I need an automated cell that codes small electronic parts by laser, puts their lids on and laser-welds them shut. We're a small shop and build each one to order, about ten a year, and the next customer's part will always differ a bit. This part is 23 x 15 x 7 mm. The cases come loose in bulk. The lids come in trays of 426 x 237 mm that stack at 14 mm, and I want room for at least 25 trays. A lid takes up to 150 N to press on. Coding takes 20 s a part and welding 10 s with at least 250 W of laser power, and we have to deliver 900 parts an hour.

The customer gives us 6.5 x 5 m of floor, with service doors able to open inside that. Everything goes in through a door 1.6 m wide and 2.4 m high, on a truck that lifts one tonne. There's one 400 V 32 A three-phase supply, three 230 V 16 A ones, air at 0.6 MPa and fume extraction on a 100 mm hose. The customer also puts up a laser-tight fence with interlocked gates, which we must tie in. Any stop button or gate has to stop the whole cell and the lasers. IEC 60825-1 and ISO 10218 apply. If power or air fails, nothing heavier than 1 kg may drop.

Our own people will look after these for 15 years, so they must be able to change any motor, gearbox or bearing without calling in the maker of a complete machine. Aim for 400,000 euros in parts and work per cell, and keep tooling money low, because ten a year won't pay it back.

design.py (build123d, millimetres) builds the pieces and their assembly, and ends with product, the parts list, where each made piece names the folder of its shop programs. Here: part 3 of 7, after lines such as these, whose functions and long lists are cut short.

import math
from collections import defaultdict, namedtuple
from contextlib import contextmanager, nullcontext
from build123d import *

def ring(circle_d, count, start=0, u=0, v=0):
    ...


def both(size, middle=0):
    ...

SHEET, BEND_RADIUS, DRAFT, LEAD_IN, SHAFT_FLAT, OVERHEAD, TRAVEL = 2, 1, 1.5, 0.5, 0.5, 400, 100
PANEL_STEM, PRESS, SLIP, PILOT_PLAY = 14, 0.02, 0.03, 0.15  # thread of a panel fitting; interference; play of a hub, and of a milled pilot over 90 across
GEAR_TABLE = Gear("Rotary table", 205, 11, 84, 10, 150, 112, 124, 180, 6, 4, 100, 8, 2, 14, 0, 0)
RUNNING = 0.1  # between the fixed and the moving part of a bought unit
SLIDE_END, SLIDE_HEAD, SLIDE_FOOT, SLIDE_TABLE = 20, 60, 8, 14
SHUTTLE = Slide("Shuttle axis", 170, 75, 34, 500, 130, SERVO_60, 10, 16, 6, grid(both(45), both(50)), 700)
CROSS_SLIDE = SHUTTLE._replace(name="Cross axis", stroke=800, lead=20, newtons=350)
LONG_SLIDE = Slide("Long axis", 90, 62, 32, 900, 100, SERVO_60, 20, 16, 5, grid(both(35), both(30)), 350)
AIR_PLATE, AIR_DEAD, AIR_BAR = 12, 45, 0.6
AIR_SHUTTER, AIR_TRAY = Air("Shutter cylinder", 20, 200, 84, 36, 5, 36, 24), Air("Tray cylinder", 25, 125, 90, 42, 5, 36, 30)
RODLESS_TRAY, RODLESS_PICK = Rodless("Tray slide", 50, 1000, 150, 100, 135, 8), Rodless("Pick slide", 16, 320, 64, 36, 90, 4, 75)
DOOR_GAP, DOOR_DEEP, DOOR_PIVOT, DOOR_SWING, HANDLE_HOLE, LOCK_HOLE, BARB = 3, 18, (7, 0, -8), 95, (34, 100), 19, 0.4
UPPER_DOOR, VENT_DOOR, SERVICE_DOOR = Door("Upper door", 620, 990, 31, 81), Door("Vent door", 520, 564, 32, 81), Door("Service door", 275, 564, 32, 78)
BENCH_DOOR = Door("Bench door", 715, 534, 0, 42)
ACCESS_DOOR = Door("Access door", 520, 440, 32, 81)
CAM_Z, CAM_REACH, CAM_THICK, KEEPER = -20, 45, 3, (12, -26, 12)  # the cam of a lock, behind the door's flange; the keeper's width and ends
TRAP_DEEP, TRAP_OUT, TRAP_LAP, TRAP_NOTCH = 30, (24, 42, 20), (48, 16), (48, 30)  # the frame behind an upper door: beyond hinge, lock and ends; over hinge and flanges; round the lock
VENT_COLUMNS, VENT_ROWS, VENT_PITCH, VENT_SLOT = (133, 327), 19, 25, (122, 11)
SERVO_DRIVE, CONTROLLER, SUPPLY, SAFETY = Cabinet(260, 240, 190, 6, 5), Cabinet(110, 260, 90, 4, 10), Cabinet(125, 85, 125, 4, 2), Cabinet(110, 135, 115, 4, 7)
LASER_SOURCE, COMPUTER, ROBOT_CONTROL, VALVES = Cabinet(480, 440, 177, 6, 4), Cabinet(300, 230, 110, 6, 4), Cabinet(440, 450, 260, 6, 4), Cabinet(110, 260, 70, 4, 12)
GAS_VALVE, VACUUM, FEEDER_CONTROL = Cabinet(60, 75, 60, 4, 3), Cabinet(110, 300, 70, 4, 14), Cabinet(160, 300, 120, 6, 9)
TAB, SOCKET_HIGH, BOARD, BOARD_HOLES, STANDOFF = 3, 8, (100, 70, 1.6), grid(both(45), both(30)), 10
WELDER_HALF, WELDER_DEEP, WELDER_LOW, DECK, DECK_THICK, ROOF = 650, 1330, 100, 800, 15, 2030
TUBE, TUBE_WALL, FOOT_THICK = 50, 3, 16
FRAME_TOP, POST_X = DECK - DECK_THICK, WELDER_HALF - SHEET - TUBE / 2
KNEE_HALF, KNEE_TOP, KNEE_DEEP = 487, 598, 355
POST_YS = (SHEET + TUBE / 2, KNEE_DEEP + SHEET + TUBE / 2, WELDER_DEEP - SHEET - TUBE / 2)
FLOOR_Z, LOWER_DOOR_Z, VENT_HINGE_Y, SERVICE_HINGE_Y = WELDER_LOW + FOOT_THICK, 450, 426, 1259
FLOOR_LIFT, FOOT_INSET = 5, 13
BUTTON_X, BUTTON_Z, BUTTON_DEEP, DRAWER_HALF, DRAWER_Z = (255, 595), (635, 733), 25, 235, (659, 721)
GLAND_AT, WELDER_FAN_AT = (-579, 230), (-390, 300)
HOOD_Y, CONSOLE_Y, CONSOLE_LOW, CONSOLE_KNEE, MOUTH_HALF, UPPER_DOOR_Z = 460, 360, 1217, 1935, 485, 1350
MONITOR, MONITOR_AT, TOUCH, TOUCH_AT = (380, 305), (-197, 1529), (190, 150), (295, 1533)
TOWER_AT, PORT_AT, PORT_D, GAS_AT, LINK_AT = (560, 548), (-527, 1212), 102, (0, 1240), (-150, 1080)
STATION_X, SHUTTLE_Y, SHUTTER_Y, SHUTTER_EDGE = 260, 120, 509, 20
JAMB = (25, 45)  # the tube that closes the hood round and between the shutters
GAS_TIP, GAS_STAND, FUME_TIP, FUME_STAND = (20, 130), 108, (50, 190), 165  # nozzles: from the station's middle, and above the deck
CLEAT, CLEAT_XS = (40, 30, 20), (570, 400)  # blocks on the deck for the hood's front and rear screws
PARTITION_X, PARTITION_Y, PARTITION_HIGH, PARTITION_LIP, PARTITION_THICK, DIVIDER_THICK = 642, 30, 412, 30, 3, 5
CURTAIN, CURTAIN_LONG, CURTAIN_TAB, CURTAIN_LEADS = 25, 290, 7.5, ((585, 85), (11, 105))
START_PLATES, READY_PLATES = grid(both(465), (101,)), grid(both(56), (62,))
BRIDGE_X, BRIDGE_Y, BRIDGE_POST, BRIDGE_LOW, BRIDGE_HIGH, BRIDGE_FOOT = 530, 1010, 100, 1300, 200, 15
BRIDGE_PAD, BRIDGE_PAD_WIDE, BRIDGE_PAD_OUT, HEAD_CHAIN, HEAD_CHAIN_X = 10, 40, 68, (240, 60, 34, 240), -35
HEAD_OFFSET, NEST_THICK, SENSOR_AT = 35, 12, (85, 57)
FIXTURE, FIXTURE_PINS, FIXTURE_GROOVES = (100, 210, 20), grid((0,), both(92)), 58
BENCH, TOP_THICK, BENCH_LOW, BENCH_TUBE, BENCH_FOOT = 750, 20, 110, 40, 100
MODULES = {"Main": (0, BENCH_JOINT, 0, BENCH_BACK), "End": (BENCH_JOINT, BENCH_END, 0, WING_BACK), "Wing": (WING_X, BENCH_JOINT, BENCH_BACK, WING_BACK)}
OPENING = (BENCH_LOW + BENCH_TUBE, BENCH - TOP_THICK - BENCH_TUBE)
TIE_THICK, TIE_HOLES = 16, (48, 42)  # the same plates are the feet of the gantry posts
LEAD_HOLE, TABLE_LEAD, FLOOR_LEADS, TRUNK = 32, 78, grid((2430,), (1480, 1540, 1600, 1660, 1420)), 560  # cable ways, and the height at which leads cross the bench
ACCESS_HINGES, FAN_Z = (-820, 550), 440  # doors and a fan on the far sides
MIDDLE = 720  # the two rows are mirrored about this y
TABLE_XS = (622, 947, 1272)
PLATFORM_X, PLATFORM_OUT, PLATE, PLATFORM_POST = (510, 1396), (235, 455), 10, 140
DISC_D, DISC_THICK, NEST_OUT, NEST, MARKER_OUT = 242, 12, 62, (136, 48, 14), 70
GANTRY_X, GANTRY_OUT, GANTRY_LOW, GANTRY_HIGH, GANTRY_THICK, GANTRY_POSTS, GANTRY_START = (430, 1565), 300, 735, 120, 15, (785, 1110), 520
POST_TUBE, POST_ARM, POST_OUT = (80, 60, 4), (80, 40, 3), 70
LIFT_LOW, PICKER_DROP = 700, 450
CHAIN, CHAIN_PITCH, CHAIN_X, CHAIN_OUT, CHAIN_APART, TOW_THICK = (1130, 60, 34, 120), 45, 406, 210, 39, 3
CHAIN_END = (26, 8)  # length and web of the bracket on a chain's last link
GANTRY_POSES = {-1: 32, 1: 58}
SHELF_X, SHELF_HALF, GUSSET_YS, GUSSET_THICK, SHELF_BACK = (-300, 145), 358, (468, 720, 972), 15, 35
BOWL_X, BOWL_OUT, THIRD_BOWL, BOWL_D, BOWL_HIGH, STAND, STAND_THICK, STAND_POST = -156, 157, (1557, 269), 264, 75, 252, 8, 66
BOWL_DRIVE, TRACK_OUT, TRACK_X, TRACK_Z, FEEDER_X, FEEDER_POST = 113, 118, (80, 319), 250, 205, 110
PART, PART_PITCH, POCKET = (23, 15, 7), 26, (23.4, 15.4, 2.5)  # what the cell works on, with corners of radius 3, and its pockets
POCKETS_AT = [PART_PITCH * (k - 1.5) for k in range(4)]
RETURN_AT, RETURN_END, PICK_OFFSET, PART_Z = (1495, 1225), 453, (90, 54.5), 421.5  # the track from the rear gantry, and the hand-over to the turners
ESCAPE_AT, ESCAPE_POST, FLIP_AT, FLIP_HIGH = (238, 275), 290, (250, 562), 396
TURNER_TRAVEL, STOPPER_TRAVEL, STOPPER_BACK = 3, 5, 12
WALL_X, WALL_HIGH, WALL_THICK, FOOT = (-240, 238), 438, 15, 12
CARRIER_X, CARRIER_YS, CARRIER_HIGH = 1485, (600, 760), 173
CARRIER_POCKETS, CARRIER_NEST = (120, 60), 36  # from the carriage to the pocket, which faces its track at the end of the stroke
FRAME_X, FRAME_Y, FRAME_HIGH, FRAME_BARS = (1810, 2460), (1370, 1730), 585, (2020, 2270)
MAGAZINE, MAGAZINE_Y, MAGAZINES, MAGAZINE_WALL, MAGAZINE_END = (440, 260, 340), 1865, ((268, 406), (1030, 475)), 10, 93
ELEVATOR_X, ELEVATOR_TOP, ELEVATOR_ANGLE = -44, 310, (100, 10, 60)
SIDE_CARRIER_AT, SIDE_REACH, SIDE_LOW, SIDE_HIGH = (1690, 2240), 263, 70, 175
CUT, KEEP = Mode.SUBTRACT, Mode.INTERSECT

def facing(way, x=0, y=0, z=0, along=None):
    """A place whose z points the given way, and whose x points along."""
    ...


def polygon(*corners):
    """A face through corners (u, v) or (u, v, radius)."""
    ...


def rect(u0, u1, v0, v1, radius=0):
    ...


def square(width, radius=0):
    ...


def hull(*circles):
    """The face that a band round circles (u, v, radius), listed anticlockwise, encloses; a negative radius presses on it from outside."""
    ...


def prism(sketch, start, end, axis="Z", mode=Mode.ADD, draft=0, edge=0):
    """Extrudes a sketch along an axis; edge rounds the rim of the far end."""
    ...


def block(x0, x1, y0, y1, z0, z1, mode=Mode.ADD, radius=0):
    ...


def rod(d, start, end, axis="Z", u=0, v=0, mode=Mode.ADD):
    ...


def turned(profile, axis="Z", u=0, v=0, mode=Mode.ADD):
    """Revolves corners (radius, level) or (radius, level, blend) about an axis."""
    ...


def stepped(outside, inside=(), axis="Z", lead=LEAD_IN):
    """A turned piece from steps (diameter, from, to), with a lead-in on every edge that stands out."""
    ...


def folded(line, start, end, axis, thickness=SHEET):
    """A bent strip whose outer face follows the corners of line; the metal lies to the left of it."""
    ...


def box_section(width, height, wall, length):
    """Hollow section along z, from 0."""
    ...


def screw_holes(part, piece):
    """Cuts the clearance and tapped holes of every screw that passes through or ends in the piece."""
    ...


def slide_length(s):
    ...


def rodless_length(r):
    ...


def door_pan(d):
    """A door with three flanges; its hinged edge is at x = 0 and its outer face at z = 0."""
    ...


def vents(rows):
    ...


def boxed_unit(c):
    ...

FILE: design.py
def make_lock_keeper():
    with BuildPart() as part:
        block(0, KEEPER[0], *KEEPER[1:], CAM_Z + 0.2, -SHEET)
        screw_holes(part, "Lock keeper")
    return part.part


def make_door_switch():
    with BuildPart() as part:
        block(-6, 24, *both(6), 0, 8)
        screw_holes(part, "Door switch")
    return part.part


def make_magnetic_catch():
    with BuildPart() as part:
        block(*both(25), *both(8), 0, 3)
        block(*both(12), -8, 8, 0, 25)
        block(*both(12), 0, 29, 10, 25)
        screw_holes(part, "Magnetic catch")
    return part.part


def make_filter_fan():
    with BuildPart() as part:
        prism(square(220, 6), 0, 3)
        prism(square(180, 6), 0, 80)
        screw_holes(part, "Filter fan")
    return part.part


def make_levelling_foot():
    with BuildPart() as part:
        turned([(0, -35), (8, -35), (8, 0), (13, 0), (13, 13), (8, 13), (8, 68), (16, 70), (36, 80, 6), (40, 100), (0, 100)])
        for x in both(28):
            rod(9, 60, WELDER_LOW, u=x, mode=CUT)  # M8 floor anchors
        screw_holes(part, "Levelling foot")
    return part.part


def make_swivel_caster():
    with BuildPart() as part:
        stepped([(12, -15, 0), (52, 0, 14)])
        prism(polygon((-24, 12), (24, 12), (36, 66), (14, 66)), -19, 19, "Y")
        rod(65, -13, 13, "Y", 22, 61)
        screw_holes(part, "Swivel caster")
    return part.part


def make_levelling_caster():
    with BuildPart() as part:
        turned([(0, -12), (6, -12), (6, 0), (40, 0), (40, 16), (47, 22), (47, 56), (30, 70), (30, 84), (34, 88), (34, BENCH_LOW - FOOT), (0, BENCH_LOW - FOOT)])
        rod(56, -15, 15, "Y", 36, 64)
        prism(hull((0, 0, 20), (-62, 0, 16)), BENCH_LOW - FOOT - 5, BENCH_LOW - FOOT)
        rod(13, BENCH_LOW - FOOT - 5, BENCH_LOW - FOOT, u=-62, mode=CUT)  # M12 floor anchor
        screw_holes(part, "Levelling caster")
    return part.part


def make_servo_drive():
    with BuildPart() as part:
        boxed_unit(SERVO_DRIVE)
        screw_holes(part, "Servo drive")
    return part.part


def make_controller():
    with BuildPart() as part:
        boxed_unit(CONTROLLER)
        screw_holes(part, "Controller")
    return part.part


def make_power_supply():
    with BuildPart() as part:
        boxed_unit(SUPPLY)
        screw_holes(part, "Power supply")
    return part.part


def make_safety_block():
    with BuildPart() as part:
        boxed_unit(SAFETY)
        screw_holes(part, "Safety block")
    return part.part


def make_bench_safety_block():
    with BuildPart() as part:
        boxed_unit(SAFETY)
        screw_holes(part, "Bench safety block")
    return part.part


def make_vacuum_bank():
    with BuildPart() as part:
        boxed_unit(VACUUM)
        screw_holes(part, "Vacuum bank")
    return part.part


def make_feeder_controller():
    with BuildPart() as part:
        boxed_unit(FEEDER_CONTROL)
        screw_holes(part, "Feeder controller")
    return part.part


def make_gas_valve():
    with BuildPart() as part:
        boxed_unit(GAS_VALVE)
        screw_holes(part, "Gas valve")
    return part.part


def make_laser_source():
    with BuildPart() as part:
        boxed_unit(LASER_SOURCE)
        screw_holes(part, "Laser source")
    return part.part


def make_computer():
    with BuildPart() as part:
        boxed_unit(COMPUTER)
        screw_holes(part, "Computer")
    return part.part


def make_robot_controller():
    with BuildPart() as part:
        boxed_unit(ROBOT_CONTROL)
        screw_holes(part, "Robot controller")
    return part.part


def make_valve_bank():
    with BuildPart() as part:
        boxed_unit(VALVES)
        screw_holes(part, "Valve bank")
    return part.part


def make_interface_board():
    with BuildPart() as part:
        block(*both(BOARD[0] / 2), *both(BOARD[1] / 2), 0, BOARD[2], radius=2)
        screw_holes(part, "Interface board")
    return part.part


def make_board_spacer():
    with BuildPart() as part:
        rod(3, -5, 0)
        prism(polygon(*ring(6.3, 6)), 0, STANDOFF)
        screw_holes(part, "Board spacer")
    return part.part


# ---------------------------------------------------------------- laser welder


def make_welder_post():
    with BuildPart() as part:
        box_section(TUBE, TUBE, TUBE_WALL, FRAME_TOP - WELDER_LOW - FOOT_THICK)
        screw_holes(part, "Welder post")
    return part.part


def make_welder_cross_rail():
    with BuildPart() as part:
        box_section(TUBE, TUBE, TUBE_WALL, 2 * POST_X - TUBE)
        screw_holes(part, "Welder cross rail")
    return part.part


def make_welder_side_rail():
    with BuildPart() as part:
        box_section(TUBE, TUBE, TUBE_WALL, POST_YS[2] - POST_YS[1] - TUBE)
        screw_holes(part, "Welder side rail")
    return part.part


def make_welder_short_rail():
    with BuildPart() as part:
        box_section(TUBE, TUBE, TUBE_WALL, POST_YS[1] - POST_YS[0] - TUBE)
        screw_holes(part, "Welder short rail")
    return part.part


def make_welder_foot_plate():
    with BuildPart() as part:
        block(*both(TUBE / 2 + FOOT_INSET), -TUBE / 2, 170, 0, FOOT_THICK, radius=5)
        screw_holes(part, "Welder foot plate")
    return part.part


def door_opening(d, hinge, way, z):
    """The hole in a side wall for a door that is hinged at y = hinge and reaches the given way."""
    ends = sorted((hinge - way * DOOR_GAP, hinge + way * (d.width + DOOR_GAP)))
    prism(rect(*ends, *both(d.height / 2 + DOOR_GAP, z), 2), -10, 10, "X", CUT)


def make_welder_side_skin():
    with BuildPart() as part:
        prism(rect(0, WELDER_DEEP, WELDER_LOW, FRAME_TOP), *both(SHEET / 2), "X")
        door_opening(VENT_DOOR, VENT_HINGE_Y, 1, LOWER_DOOR_Z)
        door_opening(SERVICE_DOOR, SERVICE_HINGE_Y, -1, LOWER_DOOR_Z)
        screw_holes(part, "Welder side skin")
    return part.part


def fan_grille(place):
    with BuildSketch(place) as slots:
        with GridLocations(0, 16, 1, 10):
            RectangleRounded(160, 10, 4)
    extrude(slots.sketch, amount=-SHEET, mode=CUT)


def make_welder_rear_skin():
    with BuildPart() as part:
        prism(rect(*both(WELDER_HALF - SHEET), WELDER_LOW, FRAME_TOP), WELDER_DEEP - SHEET, WELDER_DEEP, "Y")
        fan_grille(facing("+Y", WELDER_FAN_AT[0], WELDER_DEEP, WELDER_FAN_AT[1]))
        screw_holes(part, "Welder rear skin")
    return part.part


def make_welder_fascia():
    with BuildPart() as part:
        half = WELDER_HALF - SHEET
        prism(polygon((-half, WELDER_LOW), (-KNEE_HALF, WELDER_LOW), (-KNEE_HALF, KNEE_TOP, 2), (KNEE_HALF, KNEE_TOP, 2), (KNEE_HALF, WELDER_LOW), (half, WELDER_LOW), (half, FRAME_TOP), (-half, FRAME_TOP)), 0, SHEET, "Y")
        for side in both(1):
            prism(rect(*sorted(side * x for x in BUTTON_X), BUTTON_Z[0] + 4, BUTTON_Z[1] - 4, 2), 0, SHEET, "Y", CUT)
        prism(rect(*both(DRAWER_HALF + DOOR_GAP), DRAWER_Z[0] - DOOR_GAP, DRAWER_Z[1] + DOOR_GAP, 2), 0, SHEET, "Y", CUT)
        screw_holes(part, "Welder fascia")
    return part.part


def make_knee_liner():
    with BuildPart() as part:
        half = KNEE_HALF + SHEET
        folded([(half, SHEET), (half, KNEE_DEEP + SHEET), (-half, KNEE_DEEP + SHEET), (-half, SHEET)], WELDER_LOW, KNEE_TOP, "Z")
        screw_holes(part, "Knee liner")
    return part.part


def make_knee_roof():
    with BuildPart() as part:
        block(*both(KNEE_HALF + 8), SHEET, KNEE_DEEP + SHEET, KNEE_TOP, KNEE_TOP + 3)
        screw_holes(part, "Knee roof")
    return part.part


def make_button_tray():
    with BuildPart() as part:
        folded([(SHEET, BUTTON_Z[0]), (BUTTON_DEEP + 3, BUTTON_Z[0]), (BUTTON_DEEP + 3, BUTTON_Z[1]), (SHEET, BUTTON_Z[1])], *both((BUTTON_X[1] - BUTTON_X[0]) / 2), "X", 3)
        screw_holes(part, "Button tray")
    return part.part


def make_button_flap():
    with BuildPart() as part:
        prism(rect(*both(58), BUTTON_Z[0] + 4, BUTTON_Z[1] - 4), 0, SHEET, "Y")  # welded shut
        screw_holes(part, "Button flap")
    return part.part


def make_welder_floor():
    with BuildPart() as part:
        block(*both(POST_X - TUBE / 2), POST_YS[1] + TUBE / 2, POST_YS[2] - TUBE / 2, FLOOR_Z + FLOOR_LIFT, FLOOR_Z + FLOOR_LIFT + 3)
        screw_holes(part, "Welder floor")
    return part.part


def make_back_plate():
    with BuildPart() as part:
        block(*both(560), *both(322), 0, 3, radius=5)
        block(*both(96, WELDER_FAN_AT[0]), *both(96, WELDER_FAN_AT[1] - LOWER_DOOR_Z), 0, 3, CUT, 6)
        screw_holes(part, "Back plate")
    return part.part


def make_upper_door():
    with BuildPart() as part:
        door_pan(UPPER_DOOR)
        screw_holes(part, "Upper door")
    return part.part


def make_door_frame():
    """A light trap behind the slit round an upper door; its corners are welded shut."""
    with BuildPart() as part:
        width, half, relief = UPPER_DOOR.width, UPPER_DOOR.height / 2, 2.5 * SHEET
        x0, x1, end, back = -TRAP_OUT[0], width + TRAP_OUT[1], half + TRAP_OUT[2], -TRAP_DEEP - SHEET
        folded([(-end, -SHEET), (-end, back), (end, back), (end, -SHEET)], x0 + relief, x1 - relief, "X")
        folded([(x0, -SHEET), (x0, back), (x1, back), (x1, -SHEET)], relief - end, end - relief, "Y")
        block(TRAP_LAP[0], width - TRAP_LAP[1], *both(half - TRAP_LAP[1]), back, -TRAP_DEEP, CUT, 3)
        block(width - TRAP_NOTCH[0], width + 20, *both(TRAP_NOTCH[1]), back, -TRAP_DEEP, CUT, 3)
        screw_holes(part, "Door frame")
    return part.part


def make_lock_cover():
    """It closes the light trap behind the lock."""
    with BuildPart() as part:
        block(-TRAP_LAP[1], TRAP_OUT[1] - 6, *both(TRAP_NOTCH[1] + 25), -SHEET, 0, radius=3)
        rod(5, -SHEET, 0, "Z", 17, -16, CUT)
        screw_holes(part, "Lock cover")
    return part.part


def make_door_seal():
    with BuildPart() as part:
        width, half = UPPER_DOOR.width, UPPER_DOOR.height / 2
        block(32, width + 2, *both(half + 6), -TRAP_DEEP, 4 - DOOR_DEEP)
        block(46, width - 12, *both(half - 8), -TRAP_DEEP, 0, CUT)
        block(32, 46, *both(half - 5), -TRAP_DEEP, 1 - SHEET)
        block(width - 20, width + 20, *both(CAM_REACH + 3), -TRAP_DEEP, 0, CUT)
        screw_holes(part, "Door seal")
    return part.part


def make_vent_door():
    with BuildPart() as part:
        door_pan(VENT_DOOR)
        vents(VENT_ROWS)
        screw_holes(part, "Vent door")
    return part.part


def make_service_door():
    with BuildPart() as part:
        door_pan(SERVICE_DOOR)
        block(22, 150, 86, 226, -SHEET, 0, CUT, 3)
        screw_holes(part, "Service door")
    return part.part


def make_drawer_case():
    with BuildPart() as part:
        block(*both(DRAWER_HALF + 22), 4, 340, KNEE_TOP + 3, KNEE_TOP + 6)
        block(*both(DRAWER_HALF + 2), 4, 340, KNEE_TOP + 3, DRAWER_Z[1] + 2)
        block(*both(DRAWER_HALF - 1), 12, 336, DRAWER_Z[0] - 6, DRAWER_Z[1] + 2, CUT)
        block(*both(DRAWER_HALF - 1), 4, 12, DRAWER_Z[0], DRAWER_Z[1] + 2, CUT)
        screw_holes(part, "Drawer case")
    return part.part


def make_drawer():
    with BuildPart() as part:
        block(*both(DRAWER_HALF - 1.2), 0, 336, DRAWER_Z[0] + RUNNING, DRAWER_Z[1])
        block(*both(DRAWER_HALF - 1.2), 262, 336, DRAWER_Z[0] - 6 + RUNNING, DRAWER_Z[1])
        block(*both(DRAWER_HALF - 4), 20, 333, DRAWER_Z[0] + 2, DRAWER_Z[1], CUT)
        block(*both(54), 0, 16, DRAWER_Z[0] + 18, DRAWER_Z[1] - 8, CUT)
        screw_holes(part, "Drawer")
    return part.part


def make_stop_button():
    with BuildPart() as part:
        turned([(0, -PANEL_STEM), (11, -PANEL_STEM), (11, 0), (15, 0), (15, 6), (10, 6), (10, 16), (20, 18), (20, 26, 4), (0, 30)])
        screw_holes(part, "Stop button")
    return part.part


def make_green_button():
    with BuildPart() as part:
        stepped([(22, -PANEL_STEM, 0), (29, 0, 7), (22, 7, 11)])
        screw_holes(part, "Green button")
    return part.part


def make_black_button():
    with BuildPart() as part:
        stepped([(22, -PANEL_STEM, 0), (34, 0, 5), (26, 5, 9)])
        screw_holes(part, "Black button")
    return part.part


def make_selector_switch():
    with BuildPart() as part:
        stepped([(22, -PANEL_STEM, 0), (40, 0, 10)])
        block(*both(4), *both(16), 10, 24)
        screw_holes(part, "Selector switch")
    return part.part


def make_main_switch():
    with BuildPart() as part:
        stepped([(22, -PANEL_STEM, 0), (64, 0, 12), (54, 12, 34)])
        screw_holes(part, "Main switch")
    return part.part


def make_deck():
    with BuildPart() as part:
        block(*both(WELDER_HALF), 0, WELDER_DEEP, FRAME_TOP, DECK, radius=3)
        for x, y in START_PLATES:
            block(*both(16, x), *both(42, y), FRAME_TOP, DECK, CUT, 10)
        for at in READY_PLATES:
            rod(30, FRAME_TOP, DECK, "Z", *at, CUT)
        block(*both(70), 1130, 1210, FRAME_TOP, DECK, CUT, 20)  # cable way
        screw_holes(part, "Deck")
    return part.part


def make_start_plate():
    with BuildPart() as part:
        block(*both(35), *both(58), 0, 3, radius=6)
        screw_holes(part, "Start plate")
    return part.part


def make_ready_plate():
    with BuildPart() as part:
        prism(square(70, 6), 0, 3)
        screw_holes(part, "Ready plate")
    return part.part


def make_shuttle_nest():
    with BuildPart() as part:
        block(*both(110), *both(63), 0, NEST_THICK, radius=6)
        screw_holes(part, "Shuttle nest")
    return part.part


def make_locating_pin():
    with BuildPart() as part:
        turned([(0, -8), (2.5, -8), (2.5, 0), (3.98, 0), (3.98, 9), (2, 13), (0, 13)])
        screw_holes(part, "Locating pin")
    return part.part


def make_seating_sensor():
    with BuildPart() as part:
        block(*both(15), *both(6), 0, 8)
        screw_holes(part, "Seating sensor")
    return part.part


def make_weld_fixture():
    with BuildPart() as part:
        block(*both(FIXTURE[0] / 2), *both(FIXTURE[1] / 2), 0, FIXTURE[2], radius=4)
        with GridLocations(FIXTURE_GROOVES, 0, 2, 1):
            block(*both(8), *both(96), FIXTURE[2] - 6, FIXTURE[2], CUT, 4.5)
        for y in POCKETS_AT:
            block(*both(POCKET[0] / 2), *both(POCKET[1] / 2, y), FIXTURE[2] - 6, FIXTURE[2], CUT, POCKET[2])
            rod(8, FIXTURE[2] - 6, FIXTURE[2], "Z", PART[0] / 2, y + PART[1] / 2, CUT)
        rod(8.05, 0, FIXTURE[2], "Z", *FIXTURE_PINS[0], CUT)
        prism(hull(*[(0, y, 8.05 / 2) for y in both(0.75, FIXTURE_PINS[1][1])]), 0, FIXTURE[2], mode=CUT)  # a slot, so that the pins' spacing may stray
        screw_holes(part, "Weld fixture")
    return part.part


def make_thrust_pin():
    with BuildPart() as part:
        turned([(0, -7), (2.6, -7), (6.08 / 2, -6.5), (6.08 / 2, 0), (1.2, 0), (1.2, 2.5), (2, 4), (0.6, 5.8), (0, 5.8)])
        screw_holes(part, "Thrust pin")
    return part.part


def make_bridge_foot():
    with BuildPart() as part:
        prism(square(BRIDGE_POST + 60, 8), 0, BRIDGE_FOOT)
        screw_holes(part, "Bridge foot")
    return part.part


def make_bridge_post():
    with BuildPart() as part:
        box_section(BRIDGE_POST, BRIDGE_POST, 5, BRIDGE_LOW - DECK - BRIDGE_FOOT)
        screw_holes(part, "Bridge post")
    return part.part


def make_bridge_beam():
    with BuildPart() as part:
        box_section(BRIDGE_POST, BRIDGE_HIGH, 8, 2 * BRIDGE_X + BRIDGE_POST + 10)
        screw_holes(part, "Bridge beam")
    return part.part


def make_bridge_pad():
    """One of the two strips on which the cross axis sits; they are faced and drilled after welding."""
    with BuildPart() as part:
        block(0, slide_length(CROSS_SLIDE), *both(BRIDGE_PAD_WIDE / 2), -BRIDGE_PAD, 0, radius=4)
        screw_holes(part, "Bridge pad")
    return part.part


def make_focus_plate():
    with BuildPart() as part:
        block(*both(85), -150, 130, 0, 12, radius=8)
        screw_holes(part, "Focus plate")
    return part.part


def make_head_plate():
    with BuildPart() as part:
        block(-130, 60, *both(80), 0, 10, radius=8)
        screw_holes(part, "Head plate")
    return part.part


def make_scan_head():
    with BuildPart() as part:
        block(-120, -10, *both(76), 0, 8, radius=4)
        block(-120, -10, *both(55), 0, 110, radius=4)
        rod(90, -165, -120, "X", 0, 55)
        rod(44, -10, 150, "X", -25, 62)
        block(-10, 90, 8, 48, 40, 80)
        screw_holes(part, "Scan head")
    return part.part


def make_gas_nozzle():
    """Its slot lies beside the four parts, and blows down on them at 30 degrees."""
    with BuildPart() as part:
        block(*both(10), *both(66), 0, 6, radius=2)
        rod(14, 0, GAS_TIP[1] + 20)
        tip, high = GAS_STAND - GAS_TIP[0], GAS_TIP[1]
        prism(polygon((-9, high + 14), (tip - 25, high + 7), (tip - 1, high - 1), (tip + 1, high + 2), (tip - 22, high + 19), (-9, high + 26)), *both(50), "Y")
        screw_holes(part, "Gas nozzle")
    return part.part


def make_fume_nozzle():
    with BuildPart() as part:
        block(*both(10), *both(66), 0, 6, radius=2)
        rod(14, 0, FUME_TIP[1] - 23)
        tip = FUME_STAND - FUME_TIP[0]
        turned([(23, -15), (25, -15), (25, tip - 40), (32, tip), (30, tip), (23, tip - 40)], "X", 0, FUME_TIP[1])
        screw_holes(part, "Fume nozzle")
    return part.part


def make_fume_branch():
    with BuildPart() as part:
        stepped([(PORT_D - 4.2, -30, 20)], [(0, -30, -28), (PORT_D - 6.2, -28, 20)], lead=0)
        for x in both(24):
            rod(44, -60, -30, u=x)
            rod(42, -60, -28, u=x, mode=CUT)
        screw_holes(part, "Fume branch")
    return part.part


def make_hood_side():
    with BuildPart() as part:
        half = (WELDER_DEEP - HOOD_Y) / 2
        prism(rect(-half, half, DECK + 2 * SHEET, ROOF), -SHEET, 0, "X")
        folded([(-30, DECK), (0, DECK), (0, DECK + 40)], 5 - half, half - 5, "Y")
        door_opening(UPPER_DOOR, UPPER_DOOR.width / 2, -1, UPPER_DOOR_Z)
        screw_holes(part, "Hood side")
    return part.part


def make_hood_roof():
    with BuildPart() as part:
        folded([(WELDER_DEEP, DECK), (WELDER_DEEP, ROOF), (HOOD_Y, ROOF)], *both(WELDER_HALF - SHEET), "X")
        rod(PORT_D + RUNNING, ROOF - SHEET, ROOF, "Z", *PORT_AT, CUT)
        screw_holes(part, "Hood roof")
    return part.part


def make_hood_front():
    with BuildPart() as part:
        half, top = WELDER_HALF - SHEET, ROOF - SHEET
        prism(polygon((-half, DECK), (-MOUTH_HALF, DECK), (-MOUTH_HALF, CONSOLE_LOW, 2), (MOUTH_HALF, CONSOLE_LOW, 2), (MOUTH_HALF, DECK), (half, DECK), (half, top), (-half, top)), HOOD_Y, HOOD_Y + SHEET, "Y")
        prism(rect(*both(60), 1480, 1560, 15), HOOD_Y, HOOD_Y + SHEET, "Y", CUT)  # cable way
        screw_holes(part, "Hood front")
    return part.part


def make_hood_jamb():
    with BuildPart() as part:
        box_section(*JAMB, 2, CONSOLE_LOW - DECK)
        screw_holes(part, "Hood jamb")
    return part.part


def make_hood_lintel():
    with BuildPart() as part:
        box_section(*JAMB, 2, 2 * (MOUTH_HALF + JAMB[0]))
        screw_holes(part, "Hood lintel")
    return part.part


def make_hood_cleat():
    with BuildPart() as part:
        block(*both(CLEAT[1] / 2), *both(CLEAT[2] / 2), *both(CLEAT[0] / 2))
        screw_holes(part, "Hood cleat")
    return part.part


def make_shutter_pad():
    with BuildPart() as part:
        block(-AIR_SHUTTER.stroke - AIR_DEAD, 0, *both(AIR_SHUTTER.width / 2), 0, 10)
        screw_holes(part, "Shutter pad")
    return part.part


def shutter_outline(lift, top):
    """A blade whose lower edge stands off the deck and the shuttle's body by lift."""
    edge, foot, waist = STATION_X - 1, SHUTTLE.width / 2 + lift, SHUTTLE.width / 2 - 14 + lift
    right = [(waist, SHUTTLE.height + lift), (waist, SLIDE_FOOT + lift), (foot, SLIDE_FOOT + lift), (foot, lift), (edge, lift), (edge, top - DECK)]
    return polygon(*[(side * x, DECK + z) for side in (1, -1) for x, z in right[::side]])


def make_shutter():
    with BuildPart() as part:
        prism(shutter_outline(SHUTTER_EDGE, CONSOLE_LOW + 44), 0, 3, "Y")
        screw_holes(part, "Shutter")
    return part.part


def make_safety_edge():
    with BuildPart() as part:
        prism(shutter_outline(0.3, DECK + 150), 0, 7, "Y")
        prism(shutter_outline(SHUTTER_EDGE, DECK + 150), 0, 3, "Y", CUT)
        prism(shutter_outline(SHUTTER_EDGE + 15, DECK + 150), 3, 7, "Y", CUT)
        screw_holes(part, "Safety edge")
    return part.part


def make_shutter_seal():
    with BuildPart() as part:
        prism(rect(*both(MOUTH_HALF + JAMB[0] - 4), DECK, CONSOLE_LOW + JAMB[0] - 4), 0, 1.8, "Y")
        for side in both(1):
            prism(rect(*sorted((side * (JAMB[1] / 2 - 4), side * (MOUTH_HALF + 4))), DECK, CONSOLE_LOW + 4), 0, 2, "Y", CUT)
        screw_holes(part, "Shutter seal")
    return part.part


def console_line():
    return [(HOOD_Y, ROOF), (CONSOLE_Y, CONSOLE_KNEE), (CONSOLE_Y, CONSOLE_LOW), (HOOD_Y, CONSOLE_LOW)]


def make_console():
    with BuildPart() as part:
        folded([(HOOD_Y - SHEET, ROOF - SHEET), *console_line()[1:]], *both(WELDER_HALF - SHEET), "X")
        for (width, height), (x, z) in ((MONITOR, MONITOR_AT), (TOUCH, TOUCH_AT)):
            prism(rect(*both(width / 2 - 15, x), *both(height / 2 - 15, z), 3), CONSOLE_Y, CONSOLE_Y + SHEET, "Y", CUT)
        screw_holes(part, "Console")
    return part.part


def make_console_end():
    with BuildPart() as part:
        prism(polygon(*console_line()), *both(SHEET / 2), "X")
        screw_holes(part, "Console end")
    return part.part


def make_fume_port():
    with BuildPart() as part:
        stepped([(PORT_D, -25, 60)], [(PORT_D - 4, -25, 60)], lead=0)  # for 100 mm hose
        screw_holes(part, "Fume port")
    return part.part


def bezel(size):
    block(*both(size[0] / 2), *both(size[1] / 2), 0, 5, radius=3)
    block(*both(size[0] / 2 - 16), *both(size[1] / 2 - 16), -45, 0, radius=3)
    block(*both(size[0] / 2 - 15), -size[1] / 2 + 26, size[1] / 2 - 12, 4, 5, CUT)
    for k in range(5):  # keys
        rod(8, 3.5, 5, "Z", size[0] / 2 - 30 - 16 * k, 13 - size[1] / 2, CUT)
    screen(size, CUT)


def screen(size, mode=Mode.ADD):
    block(*both(size[0] / 2 - 13), -size[1] / 2 + 24, size[1] / 2 - 10, 2, 4, mode)


def make_monitor():
    with BuildPart() as part:
        bezel(MONITOR)
        screw_holes(part, "Monitor")
    return part.part


def make_monitor_screen():
    with BuildPart() as part:
        screen(MONITOR)
        screw_holes(part, "Monitor screen")
    return part.part


def make_touch_panel():
    with BuildPart() as part:
        bezel(TOUCH)
        screen(TOUCH)
        screw_holes(part, "Touch panel")
    return part.part


def make_tower_pole():
    with BuildPart() as part:
        stepped([(76, 0, 6), (36, 6, 20), (28, 20, 226)], [(14, 0, 226)])
        screw_holes(part, "Tower pole")
    return part.part


def make_tower_lamp():
    with BuildPart() as part:
        stepped([(60, 226, 466)], lead=2)
        screw_holes(part, "Tower lamp")
    return part.part


def make_gas_inlet():
    with BuildPart() as part:
        stepped([(20, -PANEL_STEM, 0), (30, 0, 22), (22, 22, 78), (16, 78, 100)], [(5, -PANEL_STEM, 100)])
        screw_holes(part, "Gas inlet")
    return part.part


def partition_pan(side):
    """A station's outer wall, flanged toward the station all round."""
    back, top, relief = HOOD_Y, DECK + PARTITION_HIGH, 2.5 * PARTITION_THICK
    upright = [(-PARTITION_LIP, DECK), (0, DECK), (0, top), (-20, top)]
    level = [(-20, PARTITION_Y), (0, PARTITION_Y), (0, back), (-20, back)]
    folded([(side * x, v) for x, v in upright][::side], PARTITION_Y + relief, back - relief, "Y", PARTITION_THICK)
    folded([(side * x, v) for x, v in level][::side], DECK + relief, top - relief, "Z", PARTITION_THICK)


def make_right_partition():
    with BuildPart() as part:
        partition_pan(1)
        screw_holes(part, "Right partition")
    return part.part


def make_left_partition():
    with BuildPart() as part:
        partition_pan(-1)
        screw_holes(part, "Left partition")
    return part.part


def make_divider():
    with BuildPart() as part:
        prism(rect(PARTITION_Y + 15, SHUTTER_Y - JAMB[0] - 3, DECK, DECK + PARTITION_HIGH - 1, 3), *both(DIVIDER_THICK / 2), "X")
        screw_holes(part, "Divider")
    return part.part


def make_divider_angle():
    with BuildPart() as part:
        prism(polygon((0, 0), (35, 0), (35, 3), (3, 3), (3, 35), (0, 35)), *both(175))
        screw_holes(part, "Divider angle")
    return part.part


def make_light_curtain():
    with BuildPart() as part:
        block(*both(CURTAIN_LONG / 2), *both(CURTAIN / 2), 0, CURTAIN_TAB, radius=3)
        block(*both(CURTAIN_LONG / 2 - 18), *both(CURTAIN / 2), 0, CURTAIN - 2)
        screw_holes(part, "Light curtain")
    return part.part


def make_curtain_window():
    with BuildPart() as part:
        block(*both(CURTAIN_LONG / 2 - 30), *both(CURTAIN / 2 - 1), CURTAIN - 2, CURTAIN)
        screw_holes(part, "Curtain window")
    return part.part


# ---------------------------------------------------------------- bench frames


def clear_span(module, along):
    ends = MODULES[module][2 * along : 2 * along + 2]
    return ends[1] - ends[0] - 2 * BENCH_TUBE


def bench_top(module):
    block(*MODULES[module], -TOP_THICK, 0)


def bench_skin(module, along, thickness=SHEET):
    block(*both(clear_span(module, along) / 2), *OPENING, -thickness, 0)


def make_bench_post():
    with BuildPart() as part:
        box_section(BENCH_TUBE, BENCH_TUBE, TUBE_WALL, BENCH - TOP_THICK - BENCH_LOW)
        screw_holes(part, "Bench post")
    return part.part


def make_main_x_rail():
    with BuildPart() as part:
        box_section(BENCH_TUBE, BENCH_TUBE, TUBE_WALL, clear_span("Main", 0))
        screw_holes(part, "Main x rail")
    return part.part


def make_main_y_rail():
    with BuildPart() as part:
        box_section(BENCH_TUBE, BENCH_TUBE, TUBE_WALL, clear_span("Main", 1))
        screw_holes(part, "Main y rail")
    return part.part


def make_main_floor():
    with BuildPart() as part:
        block(*both(clear_span("Main", 0) / 2), *both(clear_span("Main", 1) / 2), 0, 3)
        screw_holes(part, "Main floor")
    return part.part


def make_main_top():
    with BuildPart() as part:
        bench_top("Main")
        screw_holes(part, "Main top")
    return part.part


def make_end_x_rail():
    with BuildPart() as part:
        box_section(BENCH_TUBE, BENCH_TUBE, TUBE_WALL, clear_span("End", 0))
        screw_holes(part, "End x rail")
    return part.part


def make_end_y_rail():
    with BuildPart() as part:
        box_section(BENCH_TUBE, BENCH_TUBE, TUBE_WALL, clear_span("End", 1))
        screw_holes(part, "End y rail")
    return part.part


def make_end_floor():
    with BuildPart() as part:
        block(*both(clear_span("End", 0) / 2), *both(clear_span("End", 1) / 2), 0, 3)
        screw_holes(part, "End floor")
    return part.part


def make_end_top():
    with BuildPart() as part:
        bench_top("End")
        screw_holes(part, "End top")
    return part.part


def make_wing_x_rail():
    with BuildPart() as part:
        box_section(BENCH_TUBE, BENCH_TUBE, TUBE_WALL, clear_span("Wing", 0))
        screw_holes(part, "Wing x rail")
    return part.part


def make_wing_y_rail():
    with BuildPart() as part:
        box_section(BENCH_TUBE, BENCH_TUBE, TUBE_WALL, clear_span("Wing", 1))
        screw_holes(part, "Wing y rail")
    return part.part


def make_wing_floor():
    with BuildPart() as part:
        block(*both(clear_span("Wing", 0) / 2), *both(clear_span("Wing", 1) / 2), 0, 4)
        screw_holes(part, "Wing floor")
    return part.part


def make_wing_top():
    with BuildPart() as part:
        bench_top("Wing")
        block(MAGAZINES[1][0] + ELEVATOR_X - PLATE - 3, MAGAZINES[1][0] + MAGAZINE[0] + 6, MAGAZINE_Y - 22, MAGAZINE_Y + MAGAZINE[1] + 22, -TOP_THICK, 0, CUT, 12)
        screw_holes(part, "Wing top")
    return part.part


def make_main_end_skin():
    with BuildPart() as part:
        bench_skin("Main", 1)
        block(*both(30, 570), *both(12, 235), -SHEET, 0, CUT, 11)
        screw_holes(part, "Main end skin")
    return part.part


def make_main_rear_skin():
    with BuildPart() as part:
        bench_skin("Main", 0)
        with Locations((400, 260, 0)), GridLocations(140, 22, 3, 6):
            block(*both(60), *both(5), -SHEET, 0, CUT, 4)  # air inlets
        screw_holes(part, "Main rear skin")
    return part.part


def make_wing_rear_skin():
    with BuildPart() as part:
        bench_skin("Wing", 0)
        screw_holes(part, "Wing rear skin")
    return part.part


def make_end_side_skin():
    with BuildPart() as part:
        bench_skin("End", 1)
        for x, way in zip(ACCESS_HINGES, (1, -1)):
            block(*both(ACCESS_DOOR.width / 2 + DOOR_GAP, x + way * ACCESS_DOOR.width / 2), *both(ACCESS_DOOR.height / 2 + DOOR_GAP, sum(OPENING) / 2), -SHEET, 0, CUT, 2)
        screw_holes(part, "End side skin")
    return part.part


def make_end_rear_skin():
    with BuildPart() as part:
        bench_skin("End", 0)
        fan_grille(Pos(0, FAN_Z))
        screw_holes(part, "End rear skin")
    return part.part


def make_access_door():
    with BuildPart() as part:
        door_pan(ACCESS_DOOR)
        vents(9)
        screw_holes(part, "Access door")
    return part.part


def make_wing_end_skin():
    with BuildPart() as part:
        bench_skin("Wing", 1, 6)
        screw_holes(part, "Wing end skin")
    return part.part


def make_service_skin():
    with BuildPart() as part:
        bench_skin("End", 0)
        block(-436, -247, 197, 384, -SHEET, 0, CUT, 3)
        rod(130, -SHEET, 0, "Z", -135, 296, CUT)
        screw_holes(part, "Service skin")
    return part.part


def make_service_tray():
    with BuildPart() as part:
        folded([(190, -SHEET), (190, -110), (392, -110), (392, -SHEET)], -450, -50, "X", 3)
        screw_holes(part, "Service tray")
    return part.part


def make_air_unit():
    with BuildPart() as part:
        block(*both(62), 10, 45, 0, 4)
        block(*both(45), 0, 55, 4, 60, radius=5)
        for x in both(22):
            rod(36, -62, 0, "Y", x, 32)
        rod(30, 55, 72, "Y", 22, 32)
        rod(38, 60, 76, "Z", 22, 28)
        screw_holes(part, "Air unit")
    return part.part


def make_mains_inlet():
    with BuildPart() as part:
        stepped([(22, -PANEL_STEM, 0), (96, 0, 60)])
        rod(60, 25, 60, mode=CUT)
        screw_holes(part, "Mains inlet")
    return part.part


def make_bench_foot_plate():
    with BuildPart() as part:
        block(0, BENCH_FOOT, 0, BENCH_FOOT, -FOOT, 0, radius=3)
        screw_holes(part, "Bench foot plate")
    return part.part


def make_tie_plate():
    with BuildPart() as part:
        block(*both(TIE_HOLES[0] + 12), *both(TIE_HOLES[1] + 12), 0, TIE_THICK, radius=4)
        screw_holes(part, "Tie plate")
    return part.part


def make_bench_door():
    with BuildPart() as part:
        door_pan(BENCH_DOOR)
        screw_holes(part, "Bench door")
    return part.part


def make_shelf_back():
    with BuildPart() as part:
        half = GUSSET_YS[2] - MIDDLE + 15
        folded([(0, MIDDLE + half), (-SHELF_BACK, MIDDLE + half), (-SHELF_BACK, MIDDLE - half), (0, MIDDLE - half)], BENCH_LOW, BENCH - TOP_THICK, "Z", 4)
        screw_holes(part, "Shelf back")
    return part.part


def gusset(reach, drop):
    prism(polygon((0, 0), (-reach, 0), (-reach, -50), (-30, -drop), (0, -drop)), *both(GUSSET_THICK / 2), "Y")
    prism(polygon((-45, -45, 12), (70 - reach, -45, 12), (-45, 70 - drop, 12)), *both(GUSSET_THICK), "Y", CUT)


def make_shelf_gusset():
    with BuildPart() as part:
        gusset(-SHELF_X[0] - SHELF_BACK - 15, 335)
        screw_holes(part, "Shelf gusset")
    return part.part


def make_magazine_gusset():
    with BuildPart() as part:
        gusset(400, 230)
        screw_holes(part, "Magazine gusset")
    return part.part

# ---------------------------------------------------------------- coding rows


def make_support_post_66():
    with BuildPart() as part:
        stepped([(8, -8, 0), (16, 0, STAND_POST)])
        screw_holes(part, "Support post 66")
    return part.part


def make_support_post_110():
    with BuildPart() as part:
        stepped([(8, -8, 0), (16, 0, FEEDER_POST)])
        screw_holes(part, "Support post 110")
    return part.part


def make_support_post_140():
    with BuildPart() as part:
        stepped([(8, -8, 0), (16, 0, PLATFORM_POST)])
        screw_holes(part, "Support post 140")
    return part.part


def make_support_post_290():
    with BuildPart() as part:
        stepped([(8, -8, 0), (16, 0, ESCAPE_POST)])
        screw_holes(part, "Support post 290")
    return part.part


def make_support_post_346():
    with BuildPart() as part:
        stepped([(8, -8, 0), (16, 0, MAGAZINES[1][1] - PLATE - BENCH_LOW - FLOOR_LIFT - 4)])
        screw_holes(part, "Support post 346")
    return part.part


def platform_plate():
    block(*PLATFORM_X, *both((PLATFORM_OUT[1] - PLATFORM_OUT[0]) / 2), 0, PLATE, radius=3)


def make_platform_base():
    with BuildPart() as part:
        platform_plate()
        for x in TABLE_XS:
            rod(LEAD_HOLE, 0, PLATE, "Z", x, TABLE_LEAD, CUT)
        screw_holes(part, "Platform base")
    return part.part


def make_platform_top():
    with BuildPart() as part:
        platform_plate()
        for x in TABLE_XS:
            rod(GEAR_TABLE.rear + 0.4, 0, PLATE, "Z", x, 0, CUT)
        screw_holes(part, "Platform top")
    return part.part


def make_disc():
    with BuildPart() as part:
        rod(DISC_D, 0, DISC_THICK)
        screw_holes(part, "Disc")
    return part.part


def make_nest():
    with BuildPart() as part:
        block(*both(NEST[0] / 2), *both(NEST[1] / 2), 0, NEST[2], radius=6)
        for x in POCKETS_AT:
            block(*both(POCKET[1] / 2, x), *both(POCKET[0] / 2), NEST[2] - 6, NEST[2], CUT, POCKET[2])
        screw_holes(part, "Nest")
    return part.part


def make_marker_column():
    with BuildPart() as part:
        block(*both(100), *both(58), 0, 12, radius=6)
        block(*both(58), *both(38), 12, 600, radius=3)
        prism(rect(*both(64), *both(44), 14), 465, 642, edge=12)
        block(*both(30), 34, 38, 40, 460, CUT)
        block(*both(68), 40, 140, 500, 680, radius=3)
        prism(polygon((140, 530), (295, 530, 4), (295, 715, 70), (140, 715, 4)), *both(87), "X")
        screw_holes(part, "Marker column")
    return part.part


def make_marker_lens():
    with BuildPart() as part:
        stepped([(96, 480, 492), (120, 492, 530)])
        screw_holes(part, "Marker lens")
    return part.part


def make_gantry_post():
    with BuildPart() as part:
        box_section(*POST_TUBE, GANTRY_LOW - POST_ARM[1] - TIE_THICK)
        screw_holes(part, "Gantry post")
    return part.part


def make_gantry_arm():
    with BuildPart() as part:
        box_section(*POST_ARM, 2 * (GANTRY_OUT - GANTRY_THICK))
        screw_holes(part, "Gantry arm")
    return part.part


def make_post_foot():
    with BuildPart() as part:
        block(*both(42), *both(42), 0, FOOT, radius=4)
        screw_holes(part, "Post foot")
    return part.part


def make_chain_tray():
    with BuildPart() as part:
        block(GANTRY_X[0] - 50, GANTRY_X[1], *both(75), 0, FOOT, radius=3)
        screw_holes(part, "Chain tray")
    return part.part


def make_gantry_plate():
    with BuildPart() as part:
        prism(rect(*both((GANTRY_X[1] - GANTRY_X[0]) / 2), GANTRY_LOW, GANTRY_LOW + GANTRY_HIGH), *both(GANTRY_THICK / 2), "Y")
        screw_holes(part, "Gantry plate")
    return part.part


def energy_chain(size, towed=0, tab=0):
    """A hollow chain that runs out along x from its fixed end, and back over itself to its towed end."""
    length, width, thick, high = size
    bight = lambda inset: polygon((0, inset), (length - inset, inset, high / 2 - inset - 0.1), (length - inset, high - inset, high / 2 - inset - 0.1), (towed, high - inset), (towed - 1, high / 2), (0, high / 2 - 1))
    prism((bight(0) - bight(thick) - rect(towed - 2, 1, thick, high - thick)).face(), *both(width / 2), "Y")
    ends = (rect(-2, 1, 5, thick - 5), rect(towed - 2, towed + 1, high - thick + 5, high - 5))
    prism((bight(5) - bight(thick - 5) - rect(towed - 2, 1, thick - 5, high - thick + 5) + ends).face(), *both(width / 2 - 10), "Y", CUT)
    block(-24, 0, *both(width / 2 + tab), 0, 4)
    with Locations(((towed + length - high / 2) / 2, 0, 0)), GridLocations(CHAIN_PITCH, 0, int((length - towed - high / 2) / CHAIN_PITCH) - 1, 1):
        block(*both(13), *both(width / 2 - 10), high - 6, high, CUT)


def tow_reach():
    """From the back of the front lift plate to the ends of its chains, along x and y."""
    return GANTRY_START + SLIDE_END + LONG_SLIDE.table / 2 + GANTRY_POSES[-1] - CHAIN_X, GANTRY_OUT + LONG_SLIDE.height + SLIDE_TABLE - CHAIN_OUT


def head_tow_reach():
    return BRIDGE_POST / 2 + BRIDGE_PAD + CROSS_SLIDE.height + SLIDE_TABLE


def make_energy_chain():
    with BuildPart() as part:
        energy_chain(CHAIN)
        screw_holes(part, "Energy chain")
    return part.part


def make_chain_end():
    """It is pinned to the last link, and travels with the carriage."""
    with BuildPart() as part:
        block(0, CHAIN_END[0], *both(CHAIN[1] / 2 + 3), -CHAIN[2], CHAIN_END[1])
        block(0, CHAIN_END[0], *both(CHAIN[1] / 2 + RUNNING), -CHAIN[2], RUNNING, CUT)
        screw_holes(part, "Chain end")
    return part.part


def make_head_chain():
    with BuildPart() as part:
        energy_chain(HEAD_CHAIN, -HEAD_OFFSET - STATION_X - HEAD_CHAIN_X, 18)
        screw_holes(part, "Head chain")
    return part.part


def make_head_tow_arm():
    with BuildPart() as part:
        top = HEAD_CHAIN[3] + CHAIN_END[1] + TOW_THICK
        folded([(head_tow_reach() + HEAD_CHAIN[1] / 2 + 4, top), (0, top), (0, 0)], -62, 26, "X", TOW_THICK)
        screw_holes(part, "Head tow arm")
    return part.part


def make_tow_arm():
    """It reaches from the lift plate over the gantry plate, and back to the ends of both chains; the rear one is turned over."""
    with BuildPart() as part:
        back, reach = tow_reach()
        near, far, ahead = reach - CHAIN_APART - CHAIN[1] / 2 - 4, reach + CHAIN_APART + CHAIN[1] / 2 + 4, 30 + GANTRY_POSES[1] - GANTRY_POSES[-1]
        prism(polygon((-30, 20), (ahead, 20), (ahead, reach + 20, 10), (30 - back, reach + 20, 10), (30 - back, far, 3), (-back, far, 3), (-back, near, 3), (30 - back, near, 3),
                      (30 - back, reach - 20, 10), (-30, reach - 20, 20)), 0, TOW_THICK)
        folded([(0, 24), (0, 0), (20, 0)], -30, ahead, "X", TOW_THICK)
        screw_holes(part, "Tow arm")
    return part.part


def make_lift_plate():
    with BuildPart() as part:
        block(20, 290, *both(45), 0, PLATE, radius=4)
        screw_holes(part, "Lift plate")
    return part.part


def make_picker_arm():
    with BuildPart() as part:
        block(-PICKER_DROP, 55, *both(40), 0, FOOT, radius=3)
        for x in (-385, -280, -175):
            block(*both(40, x), *both(16), 0, FOOT, CUT, 8)
        screw_holes(part, "Picker arm")
    return part.part


def make_picker_foot():
    with BuildPart() as part:
        block(*both(40), -FOOT, 48, 0, PLATE, radius=3)
        screw_holes(part, "Picker foot")
    return part.part


# ---------------------------------------------------------------- feeders


def make_shelf_base():
    with BuildPart() as part:
        block(*SHELF_X, *both(SHELF_HALF), 0, PLATE, radius=3)
        screw_holes(part, "Shelf base")
    return part.part


def make_shelf_top():
    with BuildPart() as part:
        block(*SHELF_X, *both(SHELF_HALF), 0, PLATE, radius=3)
        screw_holes(part, "Shelf top")
    return part.part


def make_bowl_base():
    with BuildPart() as part:
        prism(square(STAND, 3), 0, STAND_THICK)
        screw_holes(part, "Bowl base")
    return part.part


def make_bowl_plate():
    with BuildPart() as part:
        prism(square(STAND, 3), 0, STAND_THICK)
        screw_holes(part, "Bowl plate")
    return part.part


def bowl_drive():
    """Base casting and spring guard of the vibrator; its magnet and inclined leaf springs are inside."""
    stepped([(240, 0, 8), (206, 8, 22), (190, 22, 34), (200, 34, BOWL_DRIVE - 8), (150, BOWL_DRIVE - 8, BOWL_DRIVE)], lead=1)


def bowl(hand):
    """A bowl whose track climbs through 300 degrees, anticlockwise for hand 1, and leaves along x."""
    r, floor, top = BOWL_D / 2, 28, TRACK_Z + 12 - 2 * STAND_THICK - STAND_POST - BOWL_DRIVE
    turned([(0, 0), (75, 0), (75, 18), (r, 18, 4), (r, BOWL_HIGH), (r - 4, BOWL_HIGH), (r - 4, floor), (20, floor + 8), (0, floor + 8)])
    climb = Edge.make_helix((top - floor + 3) * 360 / 300, top - floor + 3, TRACK_OUT, (0, 0, floor - 3), lefthand=hand < 0)
    ledge = Plane.XZ * rect(TRACK_OUT - 10, r - 2, floor - 7, floor - 3)
    add(Solid.sweep(ledge, climb, is_frenet=True).rotate(Axis.Z, -30 * hand))
    y = -hand * TRACK_OUT
    block(-4, TRACK_X[0] - 3, *both(13, y), top - 4.5, BOWL_HIGH)
    block(-5, TRACK_X[0], *both(9, y), top - 0.2, BOWL_HIGH, CUT)


def track(end):
    block(TRACK_X[0], end, *both(13), 0, 18)
    block(TRACK_X[0], end, *both(9), 11.5, 18, CUT)


def pick_arm(hand):
    prism(hull(*[(-15 * hand, 0, 7), (15 * hand, 0, 7), (hand * PICK_OFFSET[0], PICK_OFFSET[1], 8)][::hand]), 0, 6)


def make_bowl_drive():
    with BuildPart() as part:
        bowl_drive()
        screw_holes(part, "Bowl drive")
    return part.part


def make_pale_bowl_drive():
    with BuildPart() as part:
        bowl_drive()
        screw_holes(part, "Pale bowl drive")
    return part.part


def make_bowl():
    with BuildPart() as part:
        bowl(1)
        screw_holes(part, "Bowl")
    return part.part


def make_clockwise_bowl():
    with BuildPart() as part:
        bowl(-1)
        screw_holes(part, "Clockwise bowl")
    return part.part


def make_feeder_base():
    with BuildPart() as part:
        block(*both(68), *both(62), 0, STAND_THICK, radius=3)
        screw_holes(part, "Feeder base")
    return part.part


def make_feeder_plate():
    with BuildPart() as part:
        block(*both(68), *both(62), 0, STAND_THICK, radius=3)
        screw_holes(part, "Feeder plate")
    return part.part


def make_linear_feeder():
    with BuildPart() as part:
        high = TRACK_Z - 2 * STAND_THICK - FEEDER_POST
        block(*both(40), *both(46), 0, 8, radius=3)
        prism(polygon((-66, 8), (56, 8), (66, high), (-56, high)), *both(26), "Y")
        prism(polygon((-52, 45), (46, 45), (51, high - 22), (-47, high - 22)), 20, 26, "Y", CUT)
        prism(polygon((-52, 45), (46, 45), (51, high - 22), (-47, high - 22)), -26, -20, "Y", CUT)
        screw_holes(part, "Linear feeder")
    return part.part


def make_feed_track():
    with BuildPart() as part:
        track(TRACK_X[1])
        screw_holes(part, "Feed track")
    return part.part


def make_return_track():
    with BuildPart() as part:
        track(RETURN_END)
        screw_holes(part, "Return track")
    return part.part


def make_stopper_body():
    with BuildPart() as part:
        block(*both(8), *both(18), -10, 22)
        block(*both(8), *both(13), -10, 16, CUT)
        block(*both(8), *both(8), 22, 45)
        rod(8, 26, 30 + STOPPER_TRAVEL, mode=CUT)
        rod(4 + RUNNING, 16, 26, mode=CUT)
        screw_holes(part, "Stopper body")
    return part.part


def make_stopper_rod():
    with BuildPart() as part:
        pad = PART[2] + STOPPER_TRAVEL - 1
        stepped([(8, pad, pad + 3), (4, pad + 3, 26 + STOPPER_TRAVEL), (8 - RUNNING, 26 + STOPPER_TRAVEL, 30 + STOPPER_TRAVEL)], lead=0)
        screw_holes(part, "Stopper rod")
    return part.part


def make_escapement_nest():
    with BuildPart() as part:
        floor, half = PART_Z - ESCAPE_POST - 2 * PLATE, PART[1] / 2
        prism(polygon((-half - 5, 0), (half, 0), (half, floor), (-half - 0.5, floor, 2.2), (-half - 0.5, floor + 3), (-half - 5, floor + 3)), -9, 9, "X")
        screw_holes(part, "Escapement nest")
    return part.part


def make_front_pick_arm():
    with BuildPart() as part:
        pick_arm(1)
        screw_holes(part, "Front pick arm")
    return part.part


def make_rear_pick_arm():
    with BuildPart() as part:
        pick_arm(-1)
        screw_holes(part, "Rear pick arm")
    return part.part


def make_escapement_base():
    with BuildPart() as part:
        block(*both(88), *both(80), 0, PLATE, radius=3)
        screw_holes(part, "Escapement base")
    return part.part


def make_escapement_top():
    with BuildPart() as part:
        block(*both(88), *both(80), 0, PLATE, radius=3)
        screw_holes(part, "Escapement top")
    return part.part


def make_escapement_fence():
    with BuildPart() as part:
        prism(rect(-100, 86, 0, 140), *both(6), "Y")
        prism(rect(-65, 50, 92, 128, 6), *both(6), "Y", CUT)
        screw_holes(part, "Escapement fence")
    return part.part


def make_flip_post():
    with BuildPart() as part:
        prism(rect(*both(38), FOOT, FLIP_HIGH), *both(10), "X")
        for y in both(17):
            prism(rect(*both(10, y), FLIP_HIGH - 130, FLIP_HIGH - 40, 9), *both(10), "X", CUT)
        screw_holes(part, "Flip post")
    return part.part


def make_flip_plate():
    with BuildPart() as part:
        block(*both(45), -150, 44, 0, FOOT, radius=3)
        screw_holes(part, "Flip plate")
    return part.part


def make_turner_case():
    with BuildPart() as part:
        block(*both(32), *both(16), 0, 8, radius=2)
        block(*both(20), *both(16), 0, 96, radius=3)
        block(*both(34), *both(16), 50, 96, radius=3)
        rod(12 + RUNNING, 60, 96, mode=CUT)
        screw_holes(part, "Turner case")
    return part.part


def make_turner_head():
    with BuildPart() as part:
        stepped([(12, 60 + RUNNING, 97), (36, 97, 140)])
        for side in both(1):
            block(*sorted((side, side * 15)), *both(5), 130, 136, CUT)
            block(*sorted((side, side * 15)), *both(3), 136, 140, CUT)
        screw_holes(part, "Turner head")
    return part.part


def make_turner_jaw():
    with BuildPart() as part:
        face = PART[0] / 2 - 1  # shut, it would stand 1 inside the part
        block(1, 15 - TURNER_TRAVEL, *both(5 - RUNNING), 130 + RUNNING, 136 - RUNNING)
        block(1, 15 - TURNER_TRAVEL, *both(3 - RUNNING), 135, 141)
        prism(polygon((1, 140.2), (face + 6, 140.2), (face + 6, 180), (face + 1.5, 180), (face, 177), (face, 146), (1, 146)), -5, 5, "Y")
        screw_holes(part, "Turner jaw")
    return part.part


def make_pick_wall():
    with BuildPart() as part:
        prism(polygon((-12, 0), (WALL_X[1], 0), (WALL_X[1], WALL_HIGH), (WALL_X[0], WALL_HIGH), (WALL_X[0], 310), (-12, 310, 30)), *both(WALL_THICK / 2), "Y")
        prism(rect(60, 180, 120, 270, 15), *both(WALL_THICK), "Y", CUT)
        screw_holes(part, "Pick wall")
    return part.part


def make_wall_foot():
    with BuildPart() as part:
        block(*both(70), *both(38), 0, FOOT, radius=4)
        screw_holes(part, "Wall foot")
    return part.part


def make_pick_plate():
    with BuildPart() as part:
        block(*both(45), *both(70), 0, STAND_THICK, radius=3)
        screw_holes(part, "Pick plate")
    return part.part


def make_carrier_wall():
    with BuildPart() as part:
        prism(polygon((115, 0), (215, 0), (215, 75, 10), (455, 75), (455, CARRIER_HIGH), (5, CARRIER_HIGH), (5, 75), (115, 75, 10)), *both(WALL_THICK / 2), "Y")
        screw_holes(part, "Carrier wall")
    return part.part


def make_carrier_strip():
    with BuildPart() as part:
        block(0, rodless_length(RODLESS_PICK), *both(RODLESS_PICK.width / 2), 0, PLATE, radius=3)
        screw_holes(part, "Carrier strip")
    return part.part


def make_carrier_nest():
    """One part slides from the track into its pocket."""
    with BuildPart() as part:
        floor, mouth = TRACK_Z + 11.3 - FOOT - CARRIER_HIGH - PLATE - RODLESS_PICK.height, PART[0] / 2
        block(-CARRIER_POCKETS[0] - 45, 15, *both(32), 0, FOOT, radius=4)
        block(*both(15), -mouth, mouth + 5, FOOT, CARRIER_NEST)
        block(*both(POCKET[1] / 2), -2 * mouth, mouth, floor, CARRIER_NEST, CUT, POCKET[2])
        prism(polygon((-10, -mouth), (10, -mouth), (7, 7 - mouth), (-7, 7 - mouth)), floor, CARRIER_NEST, mode=CUT)
        screw_holes(part, "Carrier nest")
    return part.part


def make_side_arm():
    with BuildPart() as part:
        prism(polygon((-35, 0), (35, 0), (35, SIDE_HIGH), (-SIDE_REACH - 32, SIDE_HIGH), (-SIDE_REACH - 32, SIDE_LOW), (32 - SIDE_REACH, SIDE_LOW), (32 - SIDE_REACH, SIDE_HIGH - 50, 10), (-35, SIDE_HIGH - 50, 20)), *both(WALL_THICK / 2), "Y")
        screw_holes(part, "Side arm")
    return part.part


# ---------------------------------------------------------------- overhead frame and presses


def make_frame_leg():
    with BuildPart() as part:
        box_section(BENCH_TUBE, BENCH_TUBE, TUBE_WALL, FRAME_HIGH - BENCH_TUBE - FOOT)
        screw_holes(part, "Frame leg")
    return part.part


def make_frame_beam():
    with BuildPart() as part:
        box_section(BENCH_TUBE, BENCH_TUBE, TUBE_WALL, FRAME_X[1] - FRAME_X[0])
        screw_holes(part, "Frame beam")
    return part.part
